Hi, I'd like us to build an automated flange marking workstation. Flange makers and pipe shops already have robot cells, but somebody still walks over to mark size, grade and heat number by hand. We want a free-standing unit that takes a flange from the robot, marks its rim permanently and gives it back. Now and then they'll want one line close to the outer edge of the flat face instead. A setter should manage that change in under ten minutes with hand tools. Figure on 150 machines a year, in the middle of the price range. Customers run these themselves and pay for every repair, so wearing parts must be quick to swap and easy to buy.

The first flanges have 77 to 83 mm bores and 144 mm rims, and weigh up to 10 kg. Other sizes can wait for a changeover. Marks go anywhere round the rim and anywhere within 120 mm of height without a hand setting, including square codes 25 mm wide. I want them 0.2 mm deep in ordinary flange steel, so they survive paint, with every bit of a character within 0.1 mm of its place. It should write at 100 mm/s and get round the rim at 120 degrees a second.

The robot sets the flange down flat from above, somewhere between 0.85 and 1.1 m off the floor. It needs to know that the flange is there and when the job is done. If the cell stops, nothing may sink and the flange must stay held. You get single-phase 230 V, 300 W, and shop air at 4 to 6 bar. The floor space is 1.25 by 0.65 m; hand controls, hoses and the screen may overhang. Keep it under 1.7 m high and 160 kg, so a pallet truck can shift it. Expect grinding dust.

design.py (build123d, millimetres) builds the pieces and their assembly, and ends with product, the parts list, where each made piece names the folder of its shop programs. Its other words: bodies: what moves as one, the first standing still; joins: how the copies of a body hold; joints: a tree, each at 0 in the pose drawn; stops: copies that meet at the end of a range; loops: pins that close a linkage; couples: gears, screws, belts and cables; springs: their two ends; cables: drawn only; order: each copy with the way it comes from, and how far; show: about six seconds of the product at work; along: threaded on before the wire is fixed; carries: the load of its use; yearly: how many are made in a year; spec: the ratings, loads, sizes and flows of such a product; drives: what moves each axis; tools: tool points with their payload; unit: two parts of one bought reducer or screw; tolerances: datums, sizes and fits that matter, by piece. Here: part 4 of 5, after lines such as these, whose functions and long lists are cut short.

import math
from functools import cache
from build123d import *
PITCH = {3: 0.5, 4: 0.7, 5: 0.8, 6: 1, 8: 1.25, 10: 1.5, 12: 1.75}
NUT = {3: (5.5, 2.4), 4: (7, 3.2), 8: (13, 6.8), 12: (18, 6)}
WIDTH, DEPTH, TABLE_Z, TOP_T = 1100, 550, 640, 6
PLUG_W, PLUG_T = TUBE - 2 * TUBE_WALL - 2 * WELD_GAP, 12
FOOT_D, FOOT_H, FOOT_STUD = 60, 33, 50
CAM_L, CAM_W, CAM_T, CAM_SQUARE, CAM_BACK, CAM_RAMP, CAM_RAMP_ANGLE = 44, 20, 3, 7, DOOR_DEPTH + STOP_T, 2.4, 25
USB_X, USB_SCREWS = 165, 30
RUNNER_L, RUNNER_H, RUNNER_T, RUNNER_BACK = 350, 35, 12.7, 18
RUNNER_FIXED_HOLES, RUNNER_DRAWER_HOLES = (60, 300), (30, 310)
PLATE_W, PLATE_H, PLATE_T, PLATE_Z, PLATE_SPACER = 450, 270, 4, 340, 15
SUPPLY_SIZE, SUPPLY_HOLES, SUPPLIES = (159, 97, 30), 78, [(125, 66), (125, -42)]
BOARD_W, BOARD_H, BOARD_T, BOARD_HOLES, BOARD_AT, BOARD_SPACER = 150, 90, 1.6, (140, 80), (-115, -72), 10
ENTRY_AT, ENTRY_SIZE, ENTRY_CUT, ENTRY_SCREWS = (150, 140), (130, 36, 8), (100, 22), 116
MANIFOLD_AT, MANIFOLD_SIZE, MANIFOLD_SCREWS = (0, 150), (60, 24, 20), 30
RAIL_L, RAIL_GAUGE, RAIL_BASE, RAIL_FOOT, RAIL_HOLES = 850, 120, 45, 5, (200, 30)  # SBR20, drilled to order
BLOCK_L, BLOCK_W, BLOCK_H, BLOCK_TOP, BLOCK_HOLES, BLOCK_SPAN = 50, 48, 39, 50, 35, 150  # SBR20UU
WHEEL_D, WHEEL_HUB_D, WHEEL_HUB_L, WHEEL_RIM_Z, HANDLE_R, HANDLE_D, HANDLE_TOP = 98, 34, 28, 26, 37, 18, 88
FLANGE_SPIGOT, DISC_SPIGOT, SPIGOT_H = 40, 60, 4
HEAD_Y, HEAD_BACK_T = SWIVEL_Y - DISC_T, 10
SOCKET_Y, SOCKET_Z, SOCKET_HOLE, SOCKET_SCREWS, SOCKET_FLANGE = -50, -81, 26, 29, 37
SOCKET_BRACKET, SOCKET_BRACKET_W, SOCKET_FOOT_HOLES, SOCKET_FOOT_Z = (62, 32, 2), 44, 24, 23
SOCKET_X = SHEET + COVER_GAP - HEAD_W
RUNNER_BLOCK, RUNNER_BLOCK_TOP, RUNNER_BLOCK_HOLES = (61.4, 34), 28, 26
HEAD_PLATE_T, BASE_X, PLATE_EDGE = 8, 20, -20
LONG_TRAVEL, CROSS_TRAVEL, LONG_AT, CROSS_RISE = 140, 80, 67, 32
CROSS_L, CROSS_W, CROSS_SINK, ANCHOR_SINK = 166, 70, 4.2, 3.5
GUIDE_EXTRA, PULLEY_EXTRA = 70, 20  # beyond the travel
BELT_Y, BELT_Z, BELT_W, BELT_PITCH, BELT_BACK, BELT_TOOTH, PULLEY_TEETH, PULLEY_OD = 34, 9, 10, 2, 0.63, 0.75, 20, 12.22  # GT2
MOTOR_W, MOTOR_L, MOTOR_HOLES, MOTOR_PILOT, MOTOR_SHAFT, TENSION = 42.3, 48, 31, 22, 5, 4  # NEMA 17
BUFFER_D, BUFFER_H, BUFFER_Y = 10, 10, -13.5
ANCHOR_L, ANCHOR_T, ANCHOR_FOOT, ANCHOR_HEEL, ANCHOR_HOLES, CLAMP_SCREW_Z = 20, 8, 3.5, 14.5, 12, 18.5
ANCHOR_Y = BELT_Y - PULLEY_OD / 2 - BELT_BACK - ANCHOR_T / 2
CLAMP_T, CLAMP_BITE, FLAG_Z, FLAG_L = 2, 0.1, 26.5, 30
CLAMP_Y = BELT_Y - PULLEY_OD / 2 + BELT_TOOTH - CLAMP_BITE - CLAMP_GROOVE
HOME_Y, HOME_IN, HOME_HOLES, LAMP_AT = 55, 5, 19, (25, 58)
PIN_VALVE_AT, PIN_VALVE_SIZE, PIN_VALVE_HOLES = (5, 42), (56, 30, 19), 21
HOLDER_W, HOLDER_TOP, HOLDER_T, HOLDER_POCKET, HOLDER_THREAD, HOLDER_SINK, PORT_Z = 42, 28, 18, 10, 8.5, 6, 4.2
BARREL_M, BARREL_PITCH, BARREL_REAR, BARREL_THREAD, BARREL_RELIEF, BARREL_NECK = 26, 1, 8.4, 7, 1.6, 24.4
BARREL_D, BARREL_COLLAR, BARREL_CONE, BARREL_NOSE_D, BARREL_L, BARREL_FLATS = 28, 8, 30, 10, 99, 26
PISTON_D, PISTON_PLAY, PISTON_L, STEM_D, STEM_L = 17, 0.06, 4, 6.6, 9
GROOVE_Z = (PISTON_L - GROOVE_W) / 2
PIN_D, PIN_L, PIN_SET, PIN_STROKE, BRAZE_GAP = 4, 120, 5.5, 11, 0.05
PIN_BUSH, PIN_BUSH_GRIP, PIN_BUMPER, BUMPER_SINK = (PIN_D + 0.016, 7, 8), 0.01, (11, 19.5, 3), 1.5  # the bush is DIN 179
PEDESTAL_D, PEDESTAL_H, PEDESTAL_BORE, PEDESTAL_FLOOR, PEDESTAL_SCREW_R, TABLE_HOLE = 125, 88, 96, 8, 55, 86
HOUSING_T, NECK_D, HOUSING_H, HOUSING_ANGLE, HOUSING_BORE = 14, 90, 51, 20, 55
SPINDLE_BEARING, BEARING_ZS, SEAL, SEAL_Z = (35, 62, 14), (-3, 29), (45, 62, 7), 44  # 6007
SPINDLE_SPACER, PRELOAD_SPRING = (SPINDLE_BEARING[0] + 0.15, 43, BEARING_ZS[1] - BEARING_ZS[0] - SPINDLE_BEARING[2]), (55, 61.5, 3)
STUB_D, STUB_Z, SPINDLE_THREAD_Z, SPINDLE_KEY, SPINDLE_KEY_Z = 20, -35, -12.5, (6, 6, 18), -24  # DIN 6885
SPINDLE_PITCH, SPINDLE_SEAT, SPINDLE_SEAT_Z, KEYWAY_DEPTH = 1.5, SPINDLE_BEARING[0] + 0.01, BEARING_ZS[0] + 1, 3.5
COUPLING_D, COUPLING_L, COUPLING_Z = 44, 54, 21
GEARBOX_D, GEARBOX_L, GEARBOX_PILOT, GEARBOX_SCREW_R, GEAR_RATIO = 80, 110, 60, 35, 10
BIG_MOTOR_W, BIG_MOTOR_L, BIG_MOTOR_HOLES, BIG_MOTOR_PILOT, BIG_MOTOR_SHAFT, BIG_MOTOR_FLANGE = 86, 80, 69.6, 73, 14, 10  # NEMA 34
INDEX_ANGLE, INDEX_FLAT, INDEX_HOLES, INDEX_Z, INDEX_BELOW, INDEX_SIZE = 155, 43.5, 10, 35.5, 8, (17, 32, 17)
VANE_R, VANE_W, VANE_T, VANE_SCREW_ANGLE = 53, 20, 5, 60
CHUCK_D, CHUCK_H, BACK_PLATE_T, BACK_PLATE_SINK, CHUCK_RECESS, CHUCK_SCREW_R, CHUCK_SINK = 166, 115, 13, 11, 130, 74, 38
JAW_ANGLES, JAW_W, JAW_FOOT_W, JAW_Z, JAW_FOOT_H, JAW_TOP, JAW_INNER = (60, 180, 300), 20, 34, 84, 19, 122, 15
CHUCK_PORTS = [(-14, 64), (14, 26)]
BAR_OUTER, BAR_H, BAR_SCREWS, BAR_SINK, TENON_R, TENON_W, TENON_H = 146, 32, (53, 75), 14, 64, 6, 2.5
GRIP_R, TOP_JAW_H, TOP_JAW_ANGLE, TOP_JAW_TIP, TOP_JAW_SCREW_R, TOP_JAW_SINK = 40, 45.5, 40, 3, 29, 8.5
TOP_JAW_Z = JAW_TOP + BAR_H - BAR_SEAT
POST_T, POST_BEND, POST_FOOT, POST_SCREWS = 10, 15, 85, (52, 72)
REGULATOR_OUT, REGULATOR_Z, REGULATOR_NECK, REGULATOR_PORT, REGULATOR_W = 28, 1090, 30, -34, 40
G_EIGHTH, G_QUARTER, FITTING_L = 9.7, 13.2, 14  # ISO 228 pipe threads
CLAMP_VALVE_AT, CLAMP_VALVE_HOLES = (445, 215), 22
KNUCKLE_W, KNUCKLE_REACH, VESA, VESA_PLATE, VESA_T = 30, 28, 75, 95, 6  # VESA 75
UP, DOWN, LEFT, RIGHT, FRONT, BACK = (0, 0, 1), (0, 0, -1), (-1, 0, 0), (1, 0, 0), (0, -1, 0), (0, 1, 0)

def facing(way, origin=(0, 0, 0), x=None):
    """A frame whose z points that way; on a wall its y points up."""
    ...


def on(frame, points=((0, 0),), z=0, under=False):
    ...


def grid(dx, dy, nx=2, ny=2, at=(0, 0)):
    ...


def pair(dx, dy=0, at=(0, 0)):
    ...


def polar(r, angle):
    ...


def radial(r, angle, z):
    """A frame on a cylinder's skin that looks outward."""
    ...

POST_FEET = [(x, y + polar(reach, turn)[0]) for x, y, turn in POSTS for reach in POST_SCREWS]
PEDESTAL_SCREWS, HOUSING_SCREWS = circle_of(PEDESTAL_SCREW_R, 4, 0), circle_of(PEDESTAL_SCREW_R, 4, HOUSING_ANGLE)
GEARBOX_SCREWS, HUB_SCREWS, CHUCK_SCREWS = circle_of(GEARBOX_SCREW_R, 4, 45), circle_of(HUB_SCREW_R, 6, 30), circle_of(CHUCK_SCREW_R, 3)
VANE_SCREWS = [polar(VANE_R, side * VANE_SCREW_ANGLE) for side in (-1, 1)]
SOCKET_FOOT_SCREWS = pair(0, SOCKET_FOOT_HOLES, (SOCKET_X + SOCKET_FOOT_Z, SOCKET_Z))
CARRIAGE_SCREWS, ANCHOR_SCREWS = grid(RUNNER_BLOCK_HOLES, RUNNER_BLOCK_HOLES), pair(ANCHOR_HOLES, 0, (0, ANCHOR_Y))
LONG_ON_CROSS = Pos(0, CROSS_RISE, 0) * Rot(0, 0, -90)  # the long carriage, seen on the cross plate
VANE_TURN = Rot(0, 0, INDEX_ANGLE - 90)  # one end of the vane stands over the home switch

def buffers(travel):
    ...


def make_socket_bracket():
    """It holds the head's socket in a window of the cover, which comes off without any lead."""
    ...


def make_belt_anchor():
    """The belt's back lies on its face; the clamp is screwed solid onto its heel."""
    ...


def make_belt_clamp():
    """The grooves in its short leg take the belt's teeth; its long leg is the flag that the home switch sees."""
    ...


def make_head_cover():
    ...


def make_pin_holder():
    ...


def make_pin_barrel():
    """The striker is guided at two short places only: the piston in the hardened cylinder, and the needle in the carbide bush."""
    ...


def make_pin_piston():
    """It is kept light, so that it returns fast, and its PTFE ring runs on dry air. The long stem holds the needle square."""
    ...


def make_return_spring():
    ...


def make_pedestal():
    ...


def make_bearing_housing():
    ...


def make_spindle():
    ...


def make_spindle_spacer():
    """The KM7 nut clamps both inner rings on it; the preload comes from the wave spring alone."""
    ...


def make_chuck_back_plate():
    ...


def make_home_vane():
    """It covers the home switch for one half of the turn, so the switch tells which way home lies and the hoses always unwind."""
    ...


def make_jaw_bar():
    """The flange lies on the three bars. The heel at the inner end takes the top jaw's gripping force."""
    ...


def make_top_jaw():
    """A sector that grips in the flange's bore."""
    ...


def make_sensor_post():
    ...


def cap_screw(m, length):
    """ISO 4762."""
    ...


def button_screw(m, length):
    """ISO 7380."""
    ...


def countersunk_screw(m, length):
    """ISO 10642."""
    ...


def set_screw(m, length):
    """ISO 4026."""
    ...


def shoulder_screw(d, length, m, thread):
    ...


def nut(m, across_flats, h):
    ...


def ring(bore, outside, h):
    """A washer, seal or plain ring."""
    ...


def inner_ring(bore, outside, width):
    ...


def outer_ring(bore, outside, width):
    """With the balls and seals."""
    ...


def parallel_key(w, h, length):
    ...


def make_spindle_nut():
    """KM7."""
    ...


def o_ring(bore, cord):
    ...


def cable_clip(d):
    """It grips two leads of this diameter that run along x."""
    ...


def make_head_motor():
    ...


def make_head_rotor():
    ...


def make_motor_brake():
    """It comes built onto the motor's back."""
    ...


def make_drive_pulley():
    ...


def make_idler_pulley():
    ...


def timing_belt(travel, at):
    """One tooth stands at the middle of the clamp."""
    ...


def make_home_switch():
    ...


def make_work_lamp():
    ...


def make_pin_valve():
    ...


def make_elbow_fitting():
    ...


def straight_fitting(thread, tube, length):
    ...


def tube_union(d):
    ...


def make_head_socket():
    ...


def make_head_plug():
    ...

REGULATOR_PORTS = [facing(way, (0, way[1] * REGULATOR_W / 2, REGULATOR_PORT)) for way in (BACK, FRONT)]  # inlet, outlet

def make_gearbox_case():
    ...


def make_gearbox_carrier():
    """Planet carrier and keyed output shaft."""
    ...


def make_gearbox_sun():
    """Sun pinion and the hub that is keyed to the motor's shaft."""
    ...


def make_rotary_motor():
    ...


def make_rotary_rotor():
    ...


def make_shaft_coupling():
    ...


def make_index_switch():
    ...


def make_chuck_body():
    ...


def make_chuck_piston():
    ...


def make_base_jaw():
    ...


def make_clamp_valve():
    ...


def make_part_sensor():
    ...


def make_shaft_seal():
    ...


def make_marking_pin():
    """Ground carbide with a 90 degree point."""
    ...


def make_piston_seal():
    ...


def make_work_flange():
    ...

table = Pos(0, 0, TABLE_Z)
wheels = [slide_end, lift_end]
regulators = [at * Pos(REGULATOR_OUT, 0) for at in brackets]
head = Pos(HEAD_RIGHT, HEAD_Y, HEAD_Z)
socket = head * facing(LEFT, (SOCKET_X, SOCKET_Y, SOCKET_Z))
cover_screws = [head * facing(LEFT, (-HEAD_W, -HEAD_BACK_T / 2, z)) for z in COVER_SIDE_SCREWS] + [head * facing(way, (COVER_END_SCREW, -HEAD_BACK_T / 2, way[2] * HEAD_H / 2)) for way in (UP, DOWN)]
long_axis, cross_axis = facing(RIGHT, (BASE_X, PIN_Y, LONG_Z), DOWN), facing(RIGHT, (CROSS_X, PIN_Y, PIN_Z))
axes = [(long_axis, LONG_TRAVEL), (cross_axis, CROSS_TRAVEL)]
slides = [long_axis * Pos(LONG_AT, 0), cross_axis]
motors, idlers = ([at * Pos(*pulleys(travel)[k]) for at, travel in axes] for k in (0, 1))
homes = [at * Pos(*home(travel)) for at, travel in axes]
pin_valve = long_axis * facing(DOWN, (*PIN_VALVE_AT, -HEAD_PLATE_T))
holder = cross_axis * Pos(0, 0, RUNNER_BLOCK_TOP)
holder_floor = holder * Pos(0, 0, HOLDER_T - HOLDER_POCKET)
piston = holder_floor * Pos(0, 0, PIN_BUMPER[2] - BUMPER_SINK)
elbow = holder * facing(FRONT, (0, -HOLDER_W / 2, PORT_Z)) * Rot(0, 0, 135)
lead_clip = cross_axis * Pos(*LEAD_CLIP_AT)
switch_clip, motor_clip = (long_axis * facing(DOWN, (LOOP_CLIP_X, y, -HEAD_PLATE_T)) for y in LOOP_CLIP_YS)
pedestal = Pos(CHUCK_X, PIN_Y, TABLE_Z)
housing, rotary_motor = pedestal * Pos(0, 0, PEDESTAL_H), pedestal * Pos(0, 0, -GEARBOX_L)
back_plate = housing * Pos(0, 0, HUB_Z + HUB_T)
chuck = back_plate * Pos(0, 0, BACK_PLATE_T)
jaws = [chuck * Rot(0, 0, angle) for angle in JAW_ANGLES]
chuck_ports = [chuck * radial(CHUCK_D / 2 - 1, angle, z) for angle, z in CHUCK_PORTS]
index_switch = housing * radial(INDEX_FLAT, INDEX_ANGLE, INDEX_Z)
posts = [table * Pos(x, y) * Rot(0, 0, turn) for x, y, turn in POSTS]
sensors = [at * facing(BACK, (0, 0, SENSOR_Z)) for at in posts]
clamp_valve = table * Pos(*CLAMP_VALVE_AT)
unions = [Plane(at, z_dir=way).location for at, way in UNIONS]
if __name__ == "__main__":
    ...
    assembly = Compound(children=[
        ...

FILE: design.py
        *[at * ring(4, BUFFER_D, BUFFER_H) for axis, travel in axes for at in on(axis, buffers(travel))],  # Rubber buffer
        *[at * cap_screw(4, 16) for axis, travel in axes for at in on(axis, buffers(travel), BUFFER_H)],  # Buffer screw
        motors[0] * Pos(0, 0, -HEAD_PLATE_T) * make_head_motor(),  # Brake motor-1
        motors[0] * Pos(0, 0, -HEAD_PLATE_T) * make_head_rotor(),  # Brake motor rotor-1
        motors[0] * Pos(0, 0, -HEAD_PLATE_T - MOTOR_L) * make_motor_brake(),  # Holding brake-1
        motors[1] * Pos(0, 0, -HEAD_PLATE_T) * make_head_motor(),  # Head motor-1
        motors[1] * Pos(0, 0, -HEAD_PLATE_T) * make_head_rotor(),  # Head motor rotor-1
        *[at * button_screw(3, 12) for motor in motors for at in on(motor, grid(MOTOR_HOLES, MOTOR_HOLES))],  # Motor screw
        *[at * Pos(0, 0, BELT_Z) * make_drive_pulley() for at in motors],  # Drive pulley
        *[at * radial(7, 0, BELT_Z - 10) * set_screw(3, 5) for at in motors],  # Pulley set screw
        *[at * Pos(0, 0, BELT_Z) * make_idler_pulley() for at in idlers],  # Idler pulley
        *[at * shoulder_screw(5, 16, 4, 7) for at in idlers],  # Idler axle
        long_axis * Pos(0, BELT_Y, BELT_Z) * timing_belt(LONG_TRAVEL, LONG_AT),  # Long belt-1

        cross_axis * Pos(0, BELT_Y, BELT_Z) * timing_belt(CROSS_TRAVEL, 0),  # Cross belt-1
        *[at * Pos(0, ANCHOR_Y) * make_belt_anchor() for at in slides],  # Belt anchor
        *[at * Pos(0, CLAMP_Y, FLAG_Z) * make_belt_clamp() for at in slides],  # Belt clamp
        *[at * facing(BACK, (0, CLAMP_Y + CLAMP_T, CLAMP_SCREW_Z)) * cap_screw(4, 10) for at in slides],  # Belt clamp screw
        *[at * cap_screw(4, 8) for at in on(cross_axis * LONG_ON_CROSS, CARRIAGE_SCREWS, -CROSS_SINK)],  # Cross plate screw
        *[at * cap_screw(3, 10) for at in on(cross_axis * LONG_ON_CROSS, ANCHOR_SCREWS, -ANCHOR_SINK)],  # Long anchor screw
        *[at * cap_screw(3, 20) for at in on(holder, ANCHOR_SCREWS, HOLDER_T - ANCHOR_SINK)],  # Cross anchor screw
        *[at * make_home_switch() for at in homes],  # Home switch
        *[at * button_screw(3, 8) for switch in homes for at in on(switch, pair(0, HOME_HOLES), 3)],  # Switch screw
        cross_axis * Pos(*LAMP_AT) * make_work_lamp(),  # Work lamp-1
        *[at * cable_clip(3) for at in (lead_clip, switch_clip, motor_clip)],  # Lead clip
        pin_valve * make_pin_valve(),  # Pin valve-1
        *[at * cap_screw(3, 25) for at in on(pin_valve, pair(0, PIN_VALVE_HOLES), PIN_VALVE_SIZE[2])],  # Pin valve screw
        holder * make_pin_holder(),  # Pin holder-1
        *[at * cap_screw(4, 16) for at in on(holder, CARRIAGE_SCREWS, HOLDER_T - HOLDER_SINK)],  # Holder screw
        elbow * make_elbow_fitting(),  # Elbow fitting-1
        holder_floor * Pos(0, 0, (HOLDER_POCKET - BARREL_REAR) / 2) * o_ring(20, 2),  # Barrel seal-1
        holder * Pos(0, 0, HOLDER_T) * make_pin_barrel(),  # Pin barrel-1
        piston * make_pin_piston(),  # Pin piston-1
        piston * Pos(0, 0, GROOVE_Z) * make_piston_seal(),  # Piston seal-1
        holder_floor * Pos(0, 0, -BUMPER_SINK) * ring(*PIN_BUMPER),  # Piston bumper-1
        holder * Pos(0, 0, HOLDER_T + BARREL_L - PIN_BUSH[2]) * ring(*PIN_BUSH),  # Pin bush-1
        piston * Pos(0, 0, PIN_SET) * make_marking_pin(),  # Marking pin-1
        piston * Pos(0, 0, PISTON_L) * make_return_spring(),  # Return spring-1
        head * make_head_cover(),  # Head cover-1
        *[at * button_screw(4, 8) for at in cover_screws],  # Cover screw
        head * facing(RIGHT, (SOCKET_X, -HEAD_BACK_T, SOCKET_Z), FRONT) * make_socket_bracket(),  # Socket bracket-1
        *[at * cap_screw(4, 10) for at in on(head * facing(FRONT), SOCKET_FOOT_SCREWS, HEAD_BACK_T + SOCKET_BRACKET[2])],  # Socket bracket screw
        socket * make_head_socket(),  # Head socket-1
        *[at * button_screw(3, 8) for at in on(socket, grid(SOCKET_SCREWS, SOCKET_SCREWS), 2.5)],  # Socket screw
        *[at * nut(3, *NUT[3]) for at in on(socket, grid(SOCKET_SCREWS, SOCKET_SCREWS), -SOCKET_BRACKET[2], True)],  # Socket nut
        socket * make_head_plug(),  # Head plug-1

        pedestal * make_pedestal(),  # Pedestal-1
        *[at * cap_screw(6, 16) for at in on(pedestal, PEDESTAL_SCREWS, -TOP_T, True)],  # Pedestal screw
        pedestal * make_gearbox_case(),  # Gearbox case-1
        pedestal * make_gearbox_carrier(),  # Gearbox carrier-1
        pedestal * make_gearbox_sun(),  # Gearbox sun-1
        *[at * cap_screw(6, 16) for at in on(pedestal, GEARBOX_SCREWS, PEDESTAL_FLOOR)],  # Gearbox screw
        rotary_motor * make_rotary_motor(),  # Rotary motor-1
        rotary_motor * make_rotary_rotor(),  # Rotary motor rotor-1
        *[at * cap_screw(5, 20) for at in on(rotary_motor, grid(BIG_MOTOR_HOLES, BIG_MOTOR_HOLES), -BIG_MOTOR_FLANGE, True)],  # Rotary motor screw
        pedestal * Pos(0, 0, COUPLING_Z) * make_shaft_coupling(),  # Shaft coupling-1
        housing * make_bearing_housing(),  # Bearing housing-1
        *[at * cap_screw(6, 25) for at in on(housing, HOUSING_SCREWS, HOUSING_T)],  # Housing screw
        *[housing * Pos(0, 0, z) * inner_ring(*SPINDLE_BEARING) for z in BEARING_ZS],  # Spindle bearing inner
        *[housing * Pos(0, 0, z) * outer_ring(*SPINDLE_BEARING) for z in BEARING_ZS],  # Spindle bearing outer
        housing * Pos(0, 0, BEARING_ZS[0] + SPINDLE_BEARING[2]) * make_spindle_spacer(),  # Spindle spacer-1
        housing * Pos(0, 0, BEARING_ZS[0] + SPINDLE_BEARING[2]) * ring(*PRELOAD_SPRING),  # Preload wave spring-1
        housing * Pos(0, 0, SEAL_Z) * make_shaft_seal(),  # Shaft seal-1
        housing * make_spindle(),  # Spindle-1
        housing * Pos(0, 0, BEARING_ZS[0] - 8) * make_spindle_nut(),  # Spindle nut-1
        housing * radial(STUB_D / 2 - KEYWAY_DEPTH, 0, SPINDLE_KEY_Z) * parallel_key(*SPINDLE_KEY),  # Spindle key-1
        index_switch * make_index_switch(),  # Chuck home switch-1
        *[at * cap_screw(3, 20) for at in on(index_switch, pair(INDEX_HOLES), INDEX_SIZE[2] - 2)],  # Chuck switch screw
        back_plate * make_chuck_back_plate(),  # Chuck back plate-1
        *[at * cap_screw(6, 16) for at in on(back_plate, HUB_SCREWS, BACK_PLATE_T + SPIGOT_H - BACK_PLATE_SINK)],  # Hub screw
        back_plate * VANE_TURN * facing(DOWN, (0, 0, -VANE_T)) * make_home_vane(),  # Home vane-1
        *[at * countersunk_screw(5, 12) for at in on(back_plate * VANE_TURN, VANE_SCREWS, -VANE_T, True)],  # Vane screw
        chuck * make_chuck_body(),  # Chuck body-1
        chuck * make_chuck_piston(),  # Chuck piston-1
        *[at * make_base_jaw() for at in jaws],  # Base jaw
        *[at * cap_screw(10, 90) for at in on(chuck, CHUCK_SCREWS, CHUCK_H - CHUCK_SINK)],  # Chuck screw
        *[at * straight_fitting(G_EIGHTH, 8, 9) for at in chuck_ports],  # Chuck fitting
        *[at * Pos(0, 0, JAW_TOP) * make_jaw_bar() for at in jaws],  # Jaw bar
        *[at * Pos(r, 0, JAW_TOP + BAR_H - BAR_SINK) * cap_screw(8, 30) for at in jaws for r in BAR_SCREWS],  # Bar screw
        *[at * Pos(0, 0, TOP_JAW_Z) * make_top_jaw() for at in jaws],  # Top jaw
        *[at * Pos(TOP_JAW_SCREW_R, 0, TOP_JAW_Z + TOP_JAW_H - TOP_JAW_SINK) * cap_screw(8, 50) for at in jaws],  # Top jaw screw
        chuck * Pos(0, 0, JAW_TOP + BAR_H) * make_work_flange(),  # Work flange-1

        *[at * make_sensor_post() for at in posts],  # Sensor post
        *[at * cap_screw(5, 16) for at in on(table, POST_FEET, POST_T)],  # Post screw
        *[at * make_part_sensor() for at in sensors],  # Photoelectric sensor
        *[at * Pos(0, 0, z) * nut(12, 17, 4) for at in sensors for z in (-4, POST_T)],  # Sensor nut
        clamp_valve * make_clamp_valve(),  # Clamp valve-1
        *[at * cap_screw(4, 25) for at in on(clamp_valve, pair(CLAMP_VALVE_HOLES), 20)],  # Clamp valve screw
        unions[0] * tube_union(6),  # Pin air union-1
        *[at * tube_union(8) for at in unions[1:]],  # Chuck air union
    ])


# ---------------------------------------------------------------- parts list

S235, DC01, ALUMINIUM, C45 = "mild steel S235", "steel DC01", "aluminium 6061-T6", "steel C45"
GREY, BLUE, BLACK_STEEL = "#c3c1b8 paint", "#17549c paint", "blackened steel"


def made(material, finish, *names, **more):
    return {name: {"folder": name.lower().replace(" ", "_"), "material": material, "finish": finish, **more} for name in names}


def standard(size, *names, **more):
    return {name: {"bought": size, **more} for name in names}


def bought(name, material, finish, grams, **more):
    return {"bought": name, "material": material, "finish": finish, "grams": grams, **more}


def threads(d, z0, z1, points=((0, 0),), male=False, pitch=None, frame=Location()):
    ends = [[list((frame * Pos(x, y, z)).position) for z in (z0, z1)] for x, y in points]
    return [{"male": male, "d": d, "pitch": pitch or PITCH[d], "from": a, "to": b} for a, b in ends]


FOOT = "levelling foot M12 x 50, base 60, 500 kg"
LATCH = "quarter-turn cabinet latch with handle and lock, 90 x 30"
BUTTON = "latching lit push button switch 22 mm, amber, 250 V 10 A"
RUNNER = "ball-bearing drawer slide 35 x 350, partial extension, 25 kg"
RAIL = f"supported round shaft SBR20, {RAIL_L} long, drilled to order at {RAIL_HOLES[0]} pitch"
SLIDE_SCREW, LIFT_SCREW = (f"trapezoidal lead screw Tr16x4, self-locking, with bronze flange nut, machined ends, {length} long" for length in (866, 615))
REGULATOR = "filter regulator AFR2000, 0.5 to 8.5 bar, G1/4 ports, with gauge"
MONITOR = "LCD monitor 22 inch, 24 V 22 W, VESA 75"
LONG_GUIDE, CROSS_GUIDE = (f"profile rail and carriage 15, standard, {travel + GUIDE_EXTRA} long, 11.4 kN" for travel in (LONG_TRAVEL, CROSS_TRAVEL))
HEAD_MOTOR = "hybrid stepper motor NEMA 17 with socket, 48 long, 2 A, 0.55 N m"
BRAKE_MOTOR = HEAD_MOTOR + ", with spring-applied holding brake 24 V 5 W, 0.32 N m"
ROTARY_MOTOR = "hybrid stepper motor NEMA 34 with socket, 80 long, 4.2 A, 4.5 N m"
GEARBOX = "planetary gearbox 80 for NEMA 34, ratio 10, 45 N m, 3 arcmin"
CHUCK = "three-jaw air chuck, double-acting cylinder bore 125, wedge drive"
GAUGE_PORT = facing(RIGHT, (0, 0, REGULATOR_PORT))
JOURNAL_THREAD = threads(8, WHEEL_HUB_L - 0.5, WHEEL_HUB_L + 13.5, male=True)

pieces = {
    **made(S235, GREY, "Leg", "Back rail", "Sill rail", "Header rail", "Drawer rail", "Side rail", "Frame post", "Top plug", "Slide bearer", "Door stop", "Table top", "Table rib"),
    **made(S235, GREY, "Foot plug", threads=threads(12, 0, PLUG_T)),
    **made(DC01, GREY, "Side panel", "Divider", "Floor panel", "Left back panel", "Right back panel", "Left door", "Right door", "Drawer front", "Drawer tray"),
    **made(DC01, BLUE, "Head cover"),
    **made(DC01, "zinc steel", "Latch cam"),
    **made(S235, BLUE, "Column", "Column foot"),
    **made(S235, "zinc steel", "Lift key", "Gib", "Belt clamp", "Regulator bracket", "Socket bracket"),
    **made(S235, BLACK_STEEL, "Home vane"),
    **made(S235, "nickel", "Head base plate", "Cross plate"),
    **made("galvanised steel DX51D", "zinc steel", "Electrical plate"),
    **made(ALUMINIUM, BLUE, "Column cap", "Collar", "Collar back"),
    **made(ALUMINIUM, "#2b2b30 anodised", "Carriage plate", "Swivel flange", "Swivel disc", "Head back plate"),
    **made(ALUMINIUM, "aluminium", "Screw support", "Slide nut block", "Lift nut block", "Belt anchor", "Corner block", "Height scale", "Arm bracket", "Arm link", "Arm spacer", "Monitor knuckle", "Monitor plate"),
    **made(ALUMINIUM, "aluminium", "Pin holder", threads=threads(BARREL_M, HOLDER_T, HOLDER_T - HOLDER_THREAD, pitch=BARREL_PITCH)),
    **made("stainless steel 420", "stainless steel", "Pin barrel", threads=threads(BARREL_M, -BARREL_RELIEF, -BARREL_THREAD, male=True, pitch=BARREL_PITCH)),
    **made("alloy steel 42CrMo4", "chrome", "Pin piston"),
    **made("spring steel", "steel", "Return spring"),
    **made(C45, BLACK_STEEL, "Pedestal", "Bearing housing", "Spindle", "Spindle spacer", "Screw spacer", "Chuck back plate"),
    **made(C45, "nickel", "Jaw bar", "Top jaw"),
    **made("stainless steel 304", "stainless steel", "Sensor post"),
    **made("FR4", "green plastic", "Controller board"),

    # Medium threadlocker goes on the pin barrel and every screw in the head, which the pin shakes, and on the gib, cam, door pivot, lift nut, stop, vane, jaw and monitor plate screws
    **standard("ISO4762 M3x10", "Long anchor screw"),
    **standard("ISO4762 M3x20", "Cross anchor screw", "Chuck switch screw"),
    **standard("ISO4762 M3x25", "Pin valve screw"),
    **standard("ISO4762 M4x8", "Cross plate screw"),
    **standard("ISO4762 M4x10", "Belt clamp screw", "Socket bracket screw"),
    **standard("ISO4762 M4x12", "Base plate screw", "Monitor screw"),
    **standard("ISO4762 M4x16", "Guide screw", "Holder screw", "Buffer screw"),
    **standard("ISO4762 M4x25", "Clamp valve screw"),
    **standard("ISO4762 M5x10", "Rail screw", finish=BLACK_STEEL),
    **standard("ISO4762 M5x12", "Lead nut screw"),
    **standard("ISO4762 M5x16", "Post screw", finish=BLACK_STEEL),
    **standard("ISO4762 M5x20", "Arm screw", "Rotary motor screw"),
    **standard("ISO4762 M5x25", "Corner screw"),
    **standard("ISO4762 M5x35", "Lift key screw"),
    **standard("ISO4762 M5x45", "Support screw"),
    **standard("ISO4762 M6x16", "Block screw", "Nut block screw", "Column screw", "Flange screw", "Disc screw", "Pedestal screw", "Gearbox screw", "Hub screw"),
    **standard("ISO4762 M6x25", "Collar screw", "Swivel clamp screw", "Housing screw"),
    **standard("ISO4762 M8x10", "Slide stop screw"),
    **standard("ISO4762 M8x30", "Bar screw"),
    **standard("ISO4762 M8x50", "Top jaw screw"),  # 12.9, at 35 N m
    **standard("ISO4762 M8x90", "Knuckle bolt"),
    **standard("ISO4762 M10x90", "Chuck screw"),
    **standard("ISO7380 M3x6", "Board screw"),
    **standard("ISO7380 M3x8", "Supply screw", "Inlet screw", "Switch screw", "Socket screw"),
    **standard("ISO7380 M3x8", "USB screw", finish=BLACK_STEEL),
    **standard("ISO7380 M3x12", "Motor screw"),
    **standard("ISO7380 M4x6", "Bearer screw, thread lock", "Tray screw, thread lock", "Standoff screw", "Earth screw"),
    **standard("ISO7380 M4x8", "Plate screw", "Unit screw", "Computer screw", "Back panel screw", "Cover screw"),
    **standard("ISO7380 M4x10", "Bracket screw, thread lock", "Door earth stud", "Chuck regulator screw"),
    **standard("ISO7380 M4x20", "Cabinet earth stud"),
    **standard("ISO7380 M5x8", "Cam screw"),
    **standard("ISO7380 M5x12", "Cap screw"),
    **standard("ISO10642 M5x12", "Vane screw"),
    **standard("ISO10642 M6x16", "Table screw", "Monitor plate screw"),
    **standard("ISO4026 M3x5", "Pulley set screw"),
    **standard("ISO4026 M6x12", "Gib screw"),
    **standard("ISO4032 M3", "Inlet nut", "Socket nut"),
    **standard("ISO4032 M4", "Computer nut", "Earth stud nut", "Chuck regulator nut"),
    **standard("ISO4035 M12", "Foot nut"),
    **standard("ISO10511 M4", "Door earth nut", "Cabinet earth nut"),
    **standard("ISO7040 M8", "Handwheel nut", "Knuckle nut"),
    **standard("ISO7089 M6", "Swivel washer", "Lift nut washer"),
    **standard("ISO7089 M8", "Handwheel washer"),
    **standard("NYLON M6", "Door washer"),
    **standard("NYLON M8", "Arm washer"),
    **standard("DIN6799 6", "Arm clip"),
    **standard("ORING 20x2", "Barrel seal"),

    "Foot stud": bought(FOOT, "zinc steel", "zinc steel", 70, threads=threads(12, FOOT_H, FOOT_H + FOOT_STUD, male=True)),
    "Foot base": bought(FOOT, "pa6", "black plastic", 30),
    "Table grommet": bought("rubber grommet for an 11 mm hole, bore 5, 6 mm panel", "rubber", "black rubber", 1, flexible=True),
    "Divider grommet": bought("rubber grommet for a 25 mm hole, bore 20, 1.2 mm panel", "rubber", "black rubber", 2, flexible=True),
    "Air grommet": bought("rubber grommet for a 13 mm hole, bore 8.5, 1.2 mm panel", "rubber", "black rubber", 1, flexible=True),
    "Rivet nut": bought("steel rivet nut M5, as set", "zinc steel", "zinc steel", 2, threads=threads(5, 1, -10)),
    "Door pivot": bought("shoulder screw 6 x 10, M5, ISO 7379, 12.9", "steel", "steel", 6, threads=threads(5, 0, -9.5, male=True)),
    "Lift nut screw": bought("shoulder screw 6 x 12, M5, ISO 7379, 12.9", "steel", "steel", 6, threads=threads(5, 0, -9.5, male=True)),
    "Latch housing": bought(LATCH, "zinc", "chrome", 90, threads=threads(22, 0, -16, male=True, pitch=1)),
    "Latch handle": bought(LATCH, "zinc", "chrome", 45, threads=threads(5, 0.2 - CAM_BACK - CAM_T, -11)),
    "Panel nut": bought("panel nut M22x1", "brass", "nickel", 8, threads=threads(22, 0, 4, pitch=1)),
    "Power button": bought(BUTTON, "zinc", "chrome", 50, threads=threads(22, 0, -14, male=True, pitch=1)),
    "Power button lens": bought(BUTTON, "PC", "#e0800c plastic", 3),
    "Blanking plug": bought("blanking plug 22 mm", "ABS", "#a3a3a5 plastic", 4, threads=threads(22, 0, -10, male=True, pitch=1)),
    "USB socket": bought("USB type A panel socket with lead", "PVC", "black plastic", 12, threads=threads(3, 0, -7, pair(USB_SCREWS))),
    "Drawer pull": bought("recessed snap-in pull 126 x 36", "ABS", "chrome", 14),
    "Drawer slide outer": bought(RUNNER, "zinc steel", "zinc steel", 170),
    "Drawer slide inner": bought(RUNNER, "zinc steel", "zinc steel", 150, threads=threads(4, RUNNER_T, 8, [(x, 0) for x in RUNNER_DRAWER_HOLES])),
    "Keyboard": bought("USB keyboard", "ABS", "black plastic", 420),
    "Mouse": bought("USB mouse", "ABS", "black plastic", 85),
    "Mouse pad": bought("mouse pad 260 x 210", "rubber", "#1446b4 plastic", 90),
    "Plate standoff": bought("hexagon standoff M4 x 15, tapped through", "brass", "nickel", 4, threads=threads(4, 0, PLATE_SPACER)),
    "Board standoff": bought("hexagon standoff M3 x 10, male and female", "brass", "brass", 2, threads=threads(3, BOARD_SPACER, 3) + threads(3, 0, -6, male=True)),
    "Power supply 48 V": bought("enclosed power supply 230 V to 48 V 3.3 A", "aluminium", "aluminium", 480, threads=threads(3, 0, 5, pair(SUPPLY_HOLES))),
    "Power supply 24 V": bought("enclosed power supply 230 V to 24 V 6.5 A", "aluminium", "aluminium", 480, threads=threads(3, 0, 5, pair(SUPPLY_HOLES))),
    "Stepper driver": bought("microstep driver DM556, 20 to 50 V, 5.6 A, with enable input and alarm output", "aluminium", "black paint", 280),
    "Safety relay": bought("safety relay 24 V, two channels, three make contacts, monitored manual reset, 6 A", "PA6", "#d8b400 plastic", 180),
    "Terminal strip": bought("covered terminal strip, 6 ways, 400 V 15 A", "PA6", "black plastic", 45),
    "Cable clip": bought("self-adhesive cable clamp for two 6 mm leads", "PA6", "white plastic", 3),
    "Lead clip": bought("self-adhesive cable clamp for two 3 mm leads", "PA6", "white plastic", 1),
    "Earth lug": bought("ring terminal M4", "copper", "tin", 1),
    "Earth washer": bought("toothed lock washer DIN 6798 A 4.3", "spring steel", "zinc steel", 0.2),
    "Computer": bought("fanless industrial computer with RS-232, 230 V 30 W", "aluminium", "black paint", 1100),
    "Mains inlet": bought("IEC C14 inlet with fuse T 4 A, 250 V", "PA6", "black plastic", 20),
    "Cell socket": bought("circular connector M12 A, 17 pins, panel, 30 V", "brass", "nickel", 22, threads=threads(16, 0, -14, male=True, pitch=1.5)),
    "Cell socket nut": bought("hex lock nut M16x1.5", "brass", "nickel", 3, threads=threads(16, 0, 3, pitch=1.5)),
    "Cable entry": bought("cable entry frame with six strain relief grommets", "PA6", "black plastic", 40, threads=threads(4, 0, ENTRY_SIZE[2], pair(ENTRY_SCREWS))),
    "Air manifold": bought("air manifold with three 8 mm push-in ports", "aluminium", "aluminium", 80, threads=threads(4, 0, 9, pair(MANIFOLD_SCREWS))),
    "Shut-off valve": bought("lockable 3/2 hand shut-off and vent valve with 8 mm push-in ports", "aluminium", "aluminium", 90, threads=threads(4, 0, 9, pair(MANIFOLD_SCREWS))),

    "Shaft support": bought(RAIL, "aluminium", "aluminium", 870),
    "Guide shaft": bought(RAIL, "bearing steel", "chrome", 2090),
    "Bushing block": bought("open linear ball bush block SBR20UU, 882 N", "aluminium", "aluminium", 200, threads=threads(6, 0, -13, grid(BLOCK_HOLES, BLOCK_HOLES))),
    "Slide lead screw": bought(SLIDE_SCREW, "steel", "steel", 1030, threads=JOURNAL_THREAD),
    "Slide lead nut": bought(SLIDE_SCREW, "bronze", "bronze", 180),
    "Lift lead screw": bought(LIFT_SCREW, "steel", "steel", 715, threads=JOURNAL_THREAD),
    "Lift lead nut": bought(LIFT_SCREW, "bronze", "bronze", 180),
    "Screw bearing inner": bought("flanged ball bearing F6000-2Z C3, 10 x 26 x 8", "bearing steel", "ground steel", 6),
    "Screw bearing outer": bought("flanged ball bearing F6000-2Z C3, 10 x 26 x 8", "bearing steel", "ground steel", 14),
    "Handwheel": bought("disc handwheel 100 with handle and steel hub, bore 10 with keyway", "bakelite", "black plastic", 170),
    "Handwheel key": bought("parallel key DIN 6885 A 3 x 3 x 16", "steel", "steel", 1),
    "Wear liner": bought("steel-backed PTFE composite slide strip 30 x 88 x 2", "steel", "#4a4a48 paint", 39),
    "Clamp knob": bought("star knob 40, M8 x 25, nylon tip", "PA6", "black plastic", 30, threads=threads(8, 0, 25, male=True)),
    "Regulator body": bought(REGULATOR, "aluminium", "#b8b29c paint", 150, threads=threads(33, -56, -48, pitch=1.5) + threads(G_EIGHTH, 26, 16, pitch=0.907, frame=GAUGE_PORT)
                             + [t for port in REGULATOR_PORTS for t in threads(G_QUARTER, 0, -9, pitch=1.337, frame=port)]),
    "Regulator bonnet": bought(REGULATOR, "PA6", "black plastic", 40, threads=threads(REGULATOR_NECK, 0, 11, male=True, pitch=1.5)),
    "Regulator bowl": bought(REGULATOR, "PC", "clear", 20, threads=threads(33, -56, -48, male=True, pitch=1.5)),
    "Regulator gauge": bought(REGULATOR, "steel", "black paint", 50, threads=threads(G_EIGHTH, 26, 17, male=True, pitch=0.907, frame=GAUGE_PORT)),
    "Regulator nut": bought("knurled ring nut M30x1.5", "acetal", "black plastic", 3, threads=threads(REGULATOR_NECK, 0, 6, pitch=1.5)),
    "Regulator fitting": bought("push-in fitting G1/4, tube 8", "brass", "brass", 15, threads=threads(G_QUARTER, 0, -7, male=True, pitch=1.337)),
    "Pin air fitting": bought("push-in fitting G1/4, tube 6", "brass", "brass", 16, threads=threads(G_QUARTER, 0, -7, male=True, pitch=1.337)),
    "Wave washer": bought("crest-to-crest wave spring washer 9 x 12, free height 8, 55 N at 4", "spring steel", "steel", 1),
    "Arm pin": bought("grooved clevis pin 8 x 120", "steel", "zinc steel", 50),
    "Monitor": bought(MONITOR, "ABS", "black plastic", 1700, threads=threads(4, 0, 8, grid(VESA, VESA))),
    "Monitor screen": bought(MONITOR, "glass", "#a4b4ca plastic", 600),

    "Long rail": bought(LONG_GUIDE, "bearing steel", "ground steel", 305),
    "Long carriage": bought(LONG_GUIDE, "bearing steel", "ground steel", 180, threads=threads(4, RUNNER_BLOCK_TOP, RUNNER_BLOCK_TOP - 5.5, CARRIAGE_SCREWS)),
    "Cross rail": bought(CROSS_GUIDE, "bearing steel", "ground steel", 218),
    "Cross carriage": bought(CROSS_GUIDE, "bearing steel", "ground steel", 180, threads=threads(4, RUNNER_BLOCK_TOP, RUNNER_BLOCK_TOP - 5.5, CARRIAGE_SCREWS)),
    "Rubber buffer": bought("rubber buffer sleeve 10 x 10, bore 4, 90 Shore A", "rubber", "black rubber", 1),
    "Head motor": bought(HEAD_MOTOR, "laminated steel", "black paint", 270, threads=threads(3, 0, -5, grid(MOTOR_HOLES, MOTOR_HOLES))),
    "Head motor rotor": bought(HEAD_MOTOR, "steel", "ground steel", 100),
    "Brake motor": bought(BRAKE_MOTOR, "laminated steel", "black paint", 270, threads=threads(3, 0, -5, grid(MOTOR_HOLES, MOTOR_HOLES))),
    "Brake motor rotor": bought(BRAKE_MOTOR, "steel", "ground steel", 100),
    "Holding brake": bought(BRAKE_MOTOR, "steel", "black paint", 90),
    "Drive pulley": bought("timing pulley GT2, 20 teeth, 10 mm belt, bore 5", "aluminium", "aluminium", 7, threads=threads(3, 8, 2.5, frame=radial(0, 0, -10))),
    "Idler pulley": bought("timing idler pulley GT2, 20 teeth, 10 mm belt, with ball bearings, bore 5", "aluminium", "aluminium", 6),
    "Idler axle": bought("shoulder screw 5 x 16, M4, 12.9", "steel", "steel", 5, threads=threads(4, 0, -7, male=True)),
    "Long belt": bought("timing belt GT2, 10 wide, endless, 400 long", "rubber", "black rubber", 5, flexible=True),
    "Cross belt": bought("timing belt GT2, 10 wide, endless, 280 long", "rubber", "black rubber", 4, flexible=True),
    "Home switch": bought("reflective optical home switch, 24 V NPN", "PC", "black plastic", 4),
    "Work lamp": bought("self-adhesive LED module 24 V 0.7 W", "PC", "white plastic", 6),
    "Pin valve": bought("fast 3/2 solenoid valve 24 V 5 W, 170 l/min, with 6 mm push-in fittings", "aluminium", "black paint", 95),
    "Elbow fitting": bought("push-in elbow M5, tube 6", "brass", "black plastic", 6, threads=threads(5, 0, -4, male=True)),
    "Marking pin": bought("tungsten carbide marking needle 4 h5 x 120, 93 HRA, ground", "tungsten carbide", "ground steel", 22),
    "Pin bush": bought("carbide guide bush DIN 179, 4 x 7 x 8, lapped", "tungsten carbide", "ground steel", 3),
    "Piston seal": bought("piston seal ring of carbon-filled PTFE 14 x 17 x 1.5, step cut, dry running to 10 m/s", "PTFE", "black plastic", 0.2, flexible=True),
    "Piston bumper": bought("polyurethane bumper washer 11 x 19.5 x 3, 90 Shore A", "TPU", "black rubber", 1),
    "Head socket": bought("circular connector, 19 pins, keyed, square flange socket, 5 A", "aluminium", "#3c3f2c paint", 35, threads=threads(28, 4, 18, male=True, pitch=1.5)),
    "Head plug": bought("circular connector, 19 pins, keyed, plug with cable clamp, 5 A", "aluminium", "#3c3f2c paint", 85, threads=threads(28, 8, 18, pitch=1.5)),

    "Gearbox case": bought(GEARBOX, "steel", "black paint", 1700, threads=threads(6, 0, -11, GEARBOX_SCREWS) + threads(5, -GEARBOX_L, 13 - GEARBOX_L, grid(BIG_MOTOR_HOLES, BIG_MOTOR_HOLES))),
    "Gearbox carrier": bought(GEARBOX, "steel", "steel", 700),
    "Gearbox sun": bought(GEARBOX, "steel", "steel", 200),
    "Rotary motor": bought(ROTARY_MOTOR, "laminated steel", "black paint", 1600),
    "Rotary motor rotor": bought(ROTARY_MOTOR, "steel", "ground steel", 700),
    "Shaft coupling": bought("bellows coupling 44 x 54 with clamp hubs, bores 20 with keyways, 60 N m", "aluminium", "aluminium", 170),
    "Spindle bearing inner": bought("ball bearing 6007-2RS C3, 35 x 62 x 14", "bearing steel", "ground steel", 50),
    "Spindle bearing outer": bought("ball bearing 6007-2RS C3, 35 x 62 x 14", "bearing steel", "ground steel", 105),
    "Preload wave spring": bought("bearing preload wave spring washer 55 x 61.5, free height 6, 400 N at 3", "spring steel", "steel", 6),
    "Shaft seal": bought("rotary shaft seal 45 x 62 x 7, type A, nbr", "rubber NBR", "black rubber", 15),
    "Spindle nut": bought("self-locking slotted round nut KM7, M35x1.5", "steel", "steel", 55, threads=threads(35, 0, 8, pitch=1.5)),
    "Spindle key": bought("parallel key DIN 6885 A 6 x 6 x 18", "steel", "steel", 5),
    "Chuck home switch": bought("inductive home switch 17 x 17 x 32, range 2 mm, 24 V NPN", "PBT", "black plastic", 25),
    "Chuck body": bought(CHUCK, "aluminium", "#d9d2c4 paint", 4300, threads=[t for angle, z in CHUCK_PORTS for t in threads(G_EIGHTH, 0, -9, pitch=0.907, frame=radial(CHUCK_D / 2 - 1, angle, z))]),
    "Chuck piston": bought(CHUCK, "aluminium", "aluminium", 1100),
    "Base jaw": bought(CHUCK, "hardened steel", "ground steel", 450, threads=threads(8, JAW_TOP, JAW_TOP - 15, [(r, 0) for r in BAR_SCREWS])),
    "Chuck fitting": bought("push-in fitting G1/8, tube 8", "brass", "brass", 10, threads=threads(G_EIGHTH, 0, -7, male=True, pitch=0.907)),
    "Work flange": bought("steel pipe flange 144 x 38, bore 80", "steel", "steel", 3000, prop=True),
    "Photoelectric sensor": bought("diffuse photoelectric sensor M12 with background suppression, 30 to 200 mm, 24 V", "brass", "nickel", 25, threads=threads(12, -12, 38, male=True, pitch=1)),
    "Sensor nut": bought("panel nut M12x1", "brass", "nickel", 4, threads=threads(12, 0, 4, pitch=1)),
    "Clamp valve": bought("5/3 solenoid valve, closed centre, two coils 24 V 3 W, with 8 mm push-in fittings and throttle silencer", "aluminium", "black paint", 180),
    "Pin air union": bought("straight push-in union, tube 6", "PBT", "black plastic", 4),
    "Chuck air union": bought("straight push-in union, tube 8", "PBT", "black plastic", 5),
}


# ---------------------------------------------------------------- order of assembly, and the body that each copy moves with

bodies = {"cabinet": []}


def each(name, last, first=1):
    return [f"{name}-{k}" for k in range(first, last + 1)]


def moving(body, *copies):
    bodies.setdefault(body, []).extend(copies)
    return list(copies)


def put(copies, way=None, travel=60, **more):
    step = {"put": [copies] if isinstance(copies, str) else copies, **more}
    return {**step, "from": list(way), "travel": travel} if way else step


def group(name, steps, way=None, travel=300, **more):
    """Built aside, then brought in as one."""
    return [{"group": name, "steps": steps}, put("@" + name, way, travel, **more)]


def within(body, steps):
    """What these steps put in moves with that body, unless it has one already."""
    for step in steps:
        within(body, step.get("steps", []))
        moving(body, *[c for c in step.get("put", []) if c[0] != "@" and not any(c in b for b in bodies.values())])
    return steps


def point(frame, x=0, y=0, z=0):
    return list((frame * Pos(x, y, z)).position)


def bearing(name, k, body):
    return [f"{name} outer-{k}", *moving(body, f"{name} inner-{k}")]


def handwheel_steps(k, body, way):
    side = tuple(Plane(wheels[k - 1]).x_dir)
    return within(body, [put(f"Handwheel key-{k}", side), put(f"Handwheel-{k}", way), put(f"Handwheel washer-{k}", way), put(f"Handwheel nut-{k}", way)])


def door_steps(k, side, extra=()):
    leaf = [put(f"{side.title()} door-1"), put([f"Latch housing-{k}", *moving(f"{side} latch", f"Latch handle-{k}")], FRONT), put(f"Panel nut-{k}", BACK),
            *within(f"{side} latch", [put(f"Latch cam-{k}", BACK), put(f"Cam screw-{k}", BACK)]), *extra]
    cam = leaf[3:5]
    return [put(f"Door washer-{k}", UP, 30), *group(f"{side} door", within(f"{side} door", leaf[:3] + leaf[5:]), FRONT),
            *[put(f"Door pivot-{2 * k - (lift > 0)}", path=[[0, 0, lift], [-30, 80, 0], [0, 0, 500]]) for lift in (20, -20)], *cam]


def belt_axis_steps(k, name, stator, rail_screws, end):
    """Rail, motor, idler, belt and home switch on the plate of a belt axis."""
    rotor, axis = f"{name} rotor", name.title()
    motor = [put([*stator, *moving(rotor, stator[0].replace("-", " rotor-"))]), *within(rotor, [put(f"Drive pulley-{k}", RIGHT), put(f"Pulley set screw-{k}", end, 20)])]
    return [put(f"{axis} rail-1", RIGHT), put(rail_screws, RIGHT), put(moving(f"{name} slide", f"{axis} carriage-1"), end, 200),
            put(each("Rubber buffer", 2 * k, 2 * k - 1), RIGHT), put(each("Buffer screw", 2 * k, 2 * k - 1), RIGHT),
            *group(f"{name} motor", motor, LEFT, 100), put(each("Motor screw", 4 * k, 4 * k - 3), RIGHT),
            put(moving(f"{name} idler", f"Idler pulley-{k}"), RIGHT), put(f"Idler axle-{k}", RIGHT), put(f"{axis} belt-1", in_place="threaded"),
            put(f"Home switch-{k}", RIGHT), put(each("Switch screw", 2 * k, 2 * k - 1), RIGHT)]


def jaw_steps(k):
    return within(f"jaw {k}", [put(f"Jaw bar-{k}", UP), put(each("Bar screw", 2 * k, 2 * k - 1), UP), put(f"Top jaw-{k}", UP), put(f"Top jaw screw-{k}", UP)])


def regulator_steps(k, inlet, outlet):
    way = tuple(Plane(regulators[k - 1]).y_dir)
    unit = [put([f"Regulator {part}-{k}" for part in ("body", "bonnet", "bowl", "gauge")]), put(inlet, way), put(outlet, tuple(-Vector(way)))]
    return [*group(f"regulator {k}", unit, DOWN, 60), put(f"Regulator nut-{k}", UP)]

frame_steps = [
    put("Leg-1"), put(["Sill rail-1", "Header rail-1", "Drawer rail-1"], RIGHT), put("Frame post-1", FRONT), put("Leg-3", RIGHT),
    put(each("Side rail", 6) + each("Slide bearer", 2), BACK), put(["Leg-2", "Leg-4"], BACK), put(each("Back rail", 2), BACK), put("Frame post-2", BACK),
    put(each("Foot plug", 4), DOWN), put(each("Top plug", 4), UP), put(each("Door stop", 2), FRONT),
    put("Divider-1", RIGHT, 600), put(each("Floor panel", 2), DOWN, 200), put("Side panel-1", LEFT), put("Side panel-2", RIGHT),
    put(["Left back panel-1", "Right back panel-1"], BACK),
    put(["Rivet nut-1", "Rivet nut-3"], UP, 30), put(["Rivet nut-2", "Rivet nut-4"], DOWN, 30), put("Divider grommet-1", RIGHT), put("Cable clip-2", LEFT),
    *[step for k in range(1, 5) for step in group(f"foot {k}", [put([f"Foot stud-{k}", f"Foot base-{k}"]), put(f"Foot nut-{k}", UP)], DOWN, 80)],
]
electric_steps = [
    put(["Mains inlet-1", "Cell socket-1", "Cable entry-1", "Air manifold-1", "Shut-off valve-1", *each("Air grommet", 2)], BACK),
    put(each("Inlet screw", 2) + each("Standoff screw", 4) + each("Chuck regulator screw", 2) + ["Cabinet earth stud-1"], BACK),
    put(each("Inlet nut", 2) + each("Back panel screw", 6) + each("Plate standoff", 4) + ["Cell socket nut-1", "Earth washer-5", "Regulator bracket-2"], FRONT),
    *[put(copy, FRONT) for copy in ("Earth stud nut-1", "Earth lug-5", "Earth stud nut-2", "Earth lug-6", "Cabinet earth nut-1")],
    put(each("Chuck regulator nut", 2), FRONT), *regulator_steps(2, "Regulator fitting-2", "Regulator fitting-3"),
    *group("electrical plate", [
        put("Electrical plate-1"), put(["Power supply 48 V-1", "Power supply 24 V-1", "Safety relay-1", "Terminal strip-1", *each("Earth washer", 3), *each("Stepper driver", 3), *each("Board standoff", 6)], FRONT),
        put(each("Supply screw", 4), BACK), put(each("Earth lug", 3), FRONT), put(each("Unit screw", 10) + each("Earth screw", 3), FRONT, 100), put("Controller board-1", FRONT, 100), put(each("Board screw", 6), FRONT, 100)], FRONT, 600),
    put(each("Plate screw", 4), FRONT, 600),
    put("Computer-1", path=[[0, 0, 30], [0, -400, 0]]), put(each("Computer screw", 4), UP), put(each("Computer nut", 4), DOWN),
]
front_steps = [
    *door_steps(1, "left", [put(["Power button-1", "Power button lens-1"], FRONT), put(each("Blanking plug", 3), FRONT), put(each("Panel nut", 6, 3) + ["USB socket-1"], BACK), put(each("USB screw", 2), FRONT),
                            put("Door earth stud-1", DOWN), put("Earth lug-4", UP, 20), put("Earth washer-4", UP, 20), put("Door earth nut-1", UP, 20), put("Cable clip-1", BACK)]),
    put(["Drawer slide outer-1", *moving("drawer", "Drawer slide inner-1")], RIGHT), put(each("Bearer screw, thread lock", 2), RIGHT),
    put(["Drawer slide outer-2", *moving("drawer", "Drawer slide inner-2")], LEFT), put(each("Bearer screw, thread lock", 4, 3), LEFT),
    *within("drawer", [*group("drawer", [put("Drawer tray-1"), put("Drawer front-1", FRONT), put("Drawer pull-1", FRONT)], FRONT, 400),
                       put(each("Tray screw, thread lock", 2), RIGHT), put(each("Tray screw, thread lock", 4, 3), LEFT), put("Keyboard-1", path=[[0, 0, 5], [0, 100, 0], [0, 0, 150]])]),
    *door_steps(2, "right"),
]
rotary_steps = [
    *group("table", [
        put("Table top-1"), put(each("Table rib", 2), DOWN), put(["Pedestal-1", "Table grommet-1"], UP), put(each("Pedestal screw", 4), DOWN),
        *group("rotary drive", [put(["Gearbox case-1", *moving("chuck", "Gearbox carrier-1"), *moving("rotary rotor", "Gearbox sun-1")]),
                                put(["Rotary motor-1", *moving("rotary rotor", "Rotary motor rotor-1")], DOWN), put(each("Rotary motor screw", 4), DOWN, 100),
                                put(moving("chuck", "Shaft coupling-1"), UP)], DOWN, 100),
        put(each("Gearbox screw", 4), UP, 120)], UP, 220),
    put(each("Table screw", 4), UP),
    *group("spindle unit", [put("Bearing housing-1"), put(bearing("Spindle bearing", 2, "chuck"), UP), put("Shaft seal-1", UP), put(moving("chuck", "Spindle-1"), UP, 100),
                            put([*moving("chuck", "Spindle spacer-1"), "Preload wave spring-1"], DOWN, 80), put(bearing("Spindle bearing", 1, "chuck"), DOWN),
                            *within("chuck", [put("Spindle nut-1", DOWN), put("Spindle key-1", RIGHT, 80)])], UP, 100),
    put(each("Housing screw", 4), UP, 80), put("Chuck home switch-1", (*polar(1, INDEX_ANGLE), 0)), put(each("Chuck switch screw", 2), (*polar(1, INDEX_ANGLE), 0)),
    *within("chuck", [
        *group("back plate", [put("Chuck back plate-1"), put("Home vane-1", DOWN), put(each("Vane screw", 2), DOWN)], UP, 60), put(each("Hub screw", 6), UP),
        put(["Chuck body-1", *moving("chuck piston", "Chuck piston-1"), *[c for k in (1, 2, 3) for c in moving(f"jaw {k}", f"Base jaw-{k}")]], UP), put(each("Chuck screw", 3), UP, 140),
        *[put(f"Chuck fitting-{k + 1}", (*polar(1, angle), 0)) for k, (angle, _) in enumerate(CHUCK_PORTS)], *jaw_steps(1), *jaw_steps(2), *jaw_steps(3)]),
]
slide_steps = [
    put(["Shaft support-1", "Guide shaft-1"], UP), put(["Shaft support-2", "Guide shaft-2"], UP), put(each("Rail screw", 16), UP),
    *group("slide screw", [
        put(moving("slide screw", "Slide lead screw-1")),
        *within("carriage", group("slide nut", [put("Slide nut block-1"), put("Slide lead nut-1", RIGHT), put(each("Lead nut screw", 2), RIGHT)], RIGHT, 420)),
        *group("drive support", [put("Screw support-1"), put(bearing("Screw bearing", 1, "slide screw"), LEFT), put(moving("slide screw", "Screw spacer-1"), RIGHT),
                                 put(bearing("Screw bearing", 2, "slide screw"), RIGHT)], LEFT, 100),
        *handwheel_steps(1, "slide screw", LEFT)], UP, 120),
    put(each("Support screw", 2), UP),
    *within("carriage", [
        *group("carriage", [put("Column-1"), put("Column foot-1", DOWN), put("Carriage plate-1", DOWN), put(each("Column screw", 6) + ["Slide stop screw-1"], DOWN),
                            put(each("Bushing block", 4), DOWN), put(each("Block screw", 16), UP), put("Height scale-1", FRONT)], RIGHT, 440),
        put(each("Nut block screw", 2), UP),
        *group("lift screw", [
            put("Column cap-1"), put(bearing("Screw bearing", 3, "lift screw"), UP), put(moving("lift screw", "Screw spacer-2"), DOWN),
            put(bearing("Screw bearing", 4, "lift screw"), DOWN), put(moving("lift screw", "Lift lead screw-1"), DOWN, 100),
            *handwheel_steps(2, "lift screw", UP),
            *within("collar", group("lift nut", [put("Lift nut block-1"), put("Lift lead nut-1", DOWN), put(each("Lift nut washer", 2), DOWN), put(each("Lift nut screw", 2), DOWN)], DOWN, 320))], UP, 590),
        put(each("Cap screw", 3), BACK)]),
    *group("tail support", [put("Screw support-2"), put(bearing("Screw bearing", 5, "slide screw"), LEFT)], RIGHT, 60), put(each("Support screw", 4, 3), UP),
]
head_steps = within("head", [
    *group("head", [
        put("Head base plate-1"), *belt_axis_steps(1, "long", ["Brake motor-1", "Holding brake-1"], each("Guide screw", 4), DOWN), put("Pin valve-1", LEFT), put(each("Pin valve screw", 2), LEFT),
        put("Corner block-1", LEFT), put(each("Corner screw", 3), LEFT), put(each("Lead clip", 3, 2), LEFT),
        *within("long slide", [
            *group("cross plate", [put("Cross plate-1"), put("Belt anchor-1", LEFT), put(each("Long anchor screw", 2), RIGHT)], RIGHT, 60), put(each("Cross plate screw", 4), RIGHT),
            put("Belt clamp-1", path=[[0, 0, 60], [60, 0, 0]]), put("Belt clamp screw-1", BACK, 80),
            *belt_axis_steps(2, "cross", ["Head motor-1"], each("Guide screw", 7, 5), BACK), put(["Work lamp-1", "Lead clip-1"], RIGHT)]),
        *within("cross slide", [
            *group("pin holder", [put("Pin holder-1"), put("Elbow fitting-1", DOWN), put("Belt anchor-2", LEFT), put(each("Cross anchor screw", 2), RIGHT)], RIGHT, 60), put(each("Holder screw", 4), RIGHT),
            put("Belt clamp-2", RIGHT), put("Belt clamp screw-2", UP), put("Piston bumper-1", RIGHT), put("Barrel seal-1", RIGHT),
            *group("pin cartridge", [*within("pin", [put("Pin piston-1"), put("Marking pin-1", RIGHT), put("Piston seal-1", LEFT, 20)]), put("Return spring-1", RIGHT, 130),
                                     *group("barrel", [put("Pin barrel-1"), put("Pin bush-1", RIGHT)], RIGHT, 140)], RIGHT, 60)]),
        put("Head back plate-1", BACK), put(each("Base plate screw", 4), BACK), put(each("Corner screw", 7, 4), FRONT), put("Swivel disc-1", BACK), put(each("Disc screw", 4), BACK),
        *group("socket", [put("Socket bracket-1"), put("Head socket-1", LEFT), put(each("Socket screw", 4), LEFT), put(each("Socket nut", 4), RIGHT)], LEFT, 60),
        put(each("Socket bracket screw", 2) + ["Cable clip-3"], FRONT),
        put("Head cover-1", LEFT, 160), put(each("Cover screw", 2), LEFT), put("Cover screw-3", UP), put("Cover screw-4", DOWN)], FRONT, 40),
    put(each("Swivel washer", 2), BACK, 200), put(each("Swivel clamp screw", 2), BACK, 200), put("Head plug-1", LEFT),
])
# The head is screwed to the collar on the bench, where a straight driver reaches the swivel's screws
collar_steps = within("collar", [
    *group("collar", [put("Collar-1"), put(each("Wear liner", 3), UP, 100), put("Swivel flange-1", FRONT), put(each("Flange screw", 4), FRONT), *head_steps], path=[[0, -100, 0], [0, 0, 480]]),
    put("Lift key-1", BACK), put("Collar back-1", BACK), put(each("Collar screw", 4) + each("Lift key screw", 2), BACK),
    *[step for k in (1, 2, 3) for step in group(f"gib {k}", [put(f"Gib-{k}"), put(f"Wear liner-{k + 3}", UP, 100)], UP, 100)],
    put(each("Gib screw", 4), BACK), put(each("Gib screw", 6, 5), RIGHT), put(moving("clamp knob", "Clamp knob-1"), BACK),
])
last_steps = [
    *within("collar", [
        put("Regulator bracket-1", RIGHT), put(each("Bracket screw, thread lock", 2), RIGHT),
        *regulator_steps(1, "Regulator fitting-1", "Pin air fitting-1"),
        put("Arm bracket-1", LEFT), put(each("Arm screw", 4), LEFT), put(["Arm washer-1", "Wave washer-1"], LEFT),
        *within("monitor arm", [put("Arm link-1", LEFT), put("Arm link-2", path=[[0, 0, -10], [-60, 0, 0]]), put("Arm spacer-1", FRONT)]),  # the upper link squeezes the spring while the spacer goes in
        put("Arm pin-1", UP, 130), put("Arm clip-1", LEFT)]),
    *within("monitor arm", [
        *within("monitor", group("monitor", [put("Monitor knuckle-1"), put("Monitor plate-1", FRONT), put("Monitor plate screw-1", FRONT),
                                             put(["Monitor-1", "Monitor screen-1"], FRONT), put(each("Monitor screw", 4), BACK)], FRONT, 60)),
        put("Knuckle bolt-1", UP, 100), put("Knuckle nut-1", DOWN)]),
    put(each("Sensor post", 2), UP), put(each("Post screw", 4), UP),
    put("Photoelectric sensor-1", FRONT), put("Sensor nut-1", FRONT), put("Sensor nut-2", BACK), put("Photoelectric sensor-2", BACK), put("Sensor nut-3", BACK), put("Sensor nut-4", FRONT),
    put("Clamp valve-1", UP), put(each("Clamp valve screw", 2), UP), put("Mouse pad-1", UP), put("Mouse-1", UP),
    put(moving("collar", "Pin air union-1"), RIGHT), put(each("Chuck air union", 2), RIGHT),
    put(moving("work", "Work flange-1"), UP),
]
order = frame_steps + electric_steps + front_steps + rotary_steps + slide_steps + collar_steps + last_steps


# ---------------------------------------------------------------- joins and joints

def joined(how, first, *others):
    return [[first, other, how] for other in others]


joins = [
    # MIG welds; panels are stitched
    *joined("weld", "Leg-1", "Sill rail-1", "Header rail-1", "Drawer rail-1", "Side rail-1", "Side rail-2", "Slide bearer-1", "Door stop-1"),
    *joined("weld", "Leg-2", "Back rail-1", "Back rail-2", "Side rail-1", "Side rail-2", "Slide bearer-1"),
    *joined("weld", "Leg-3", "Sill rail-1", "Header rail-1", "Side rail-5", "Side rail-6"),
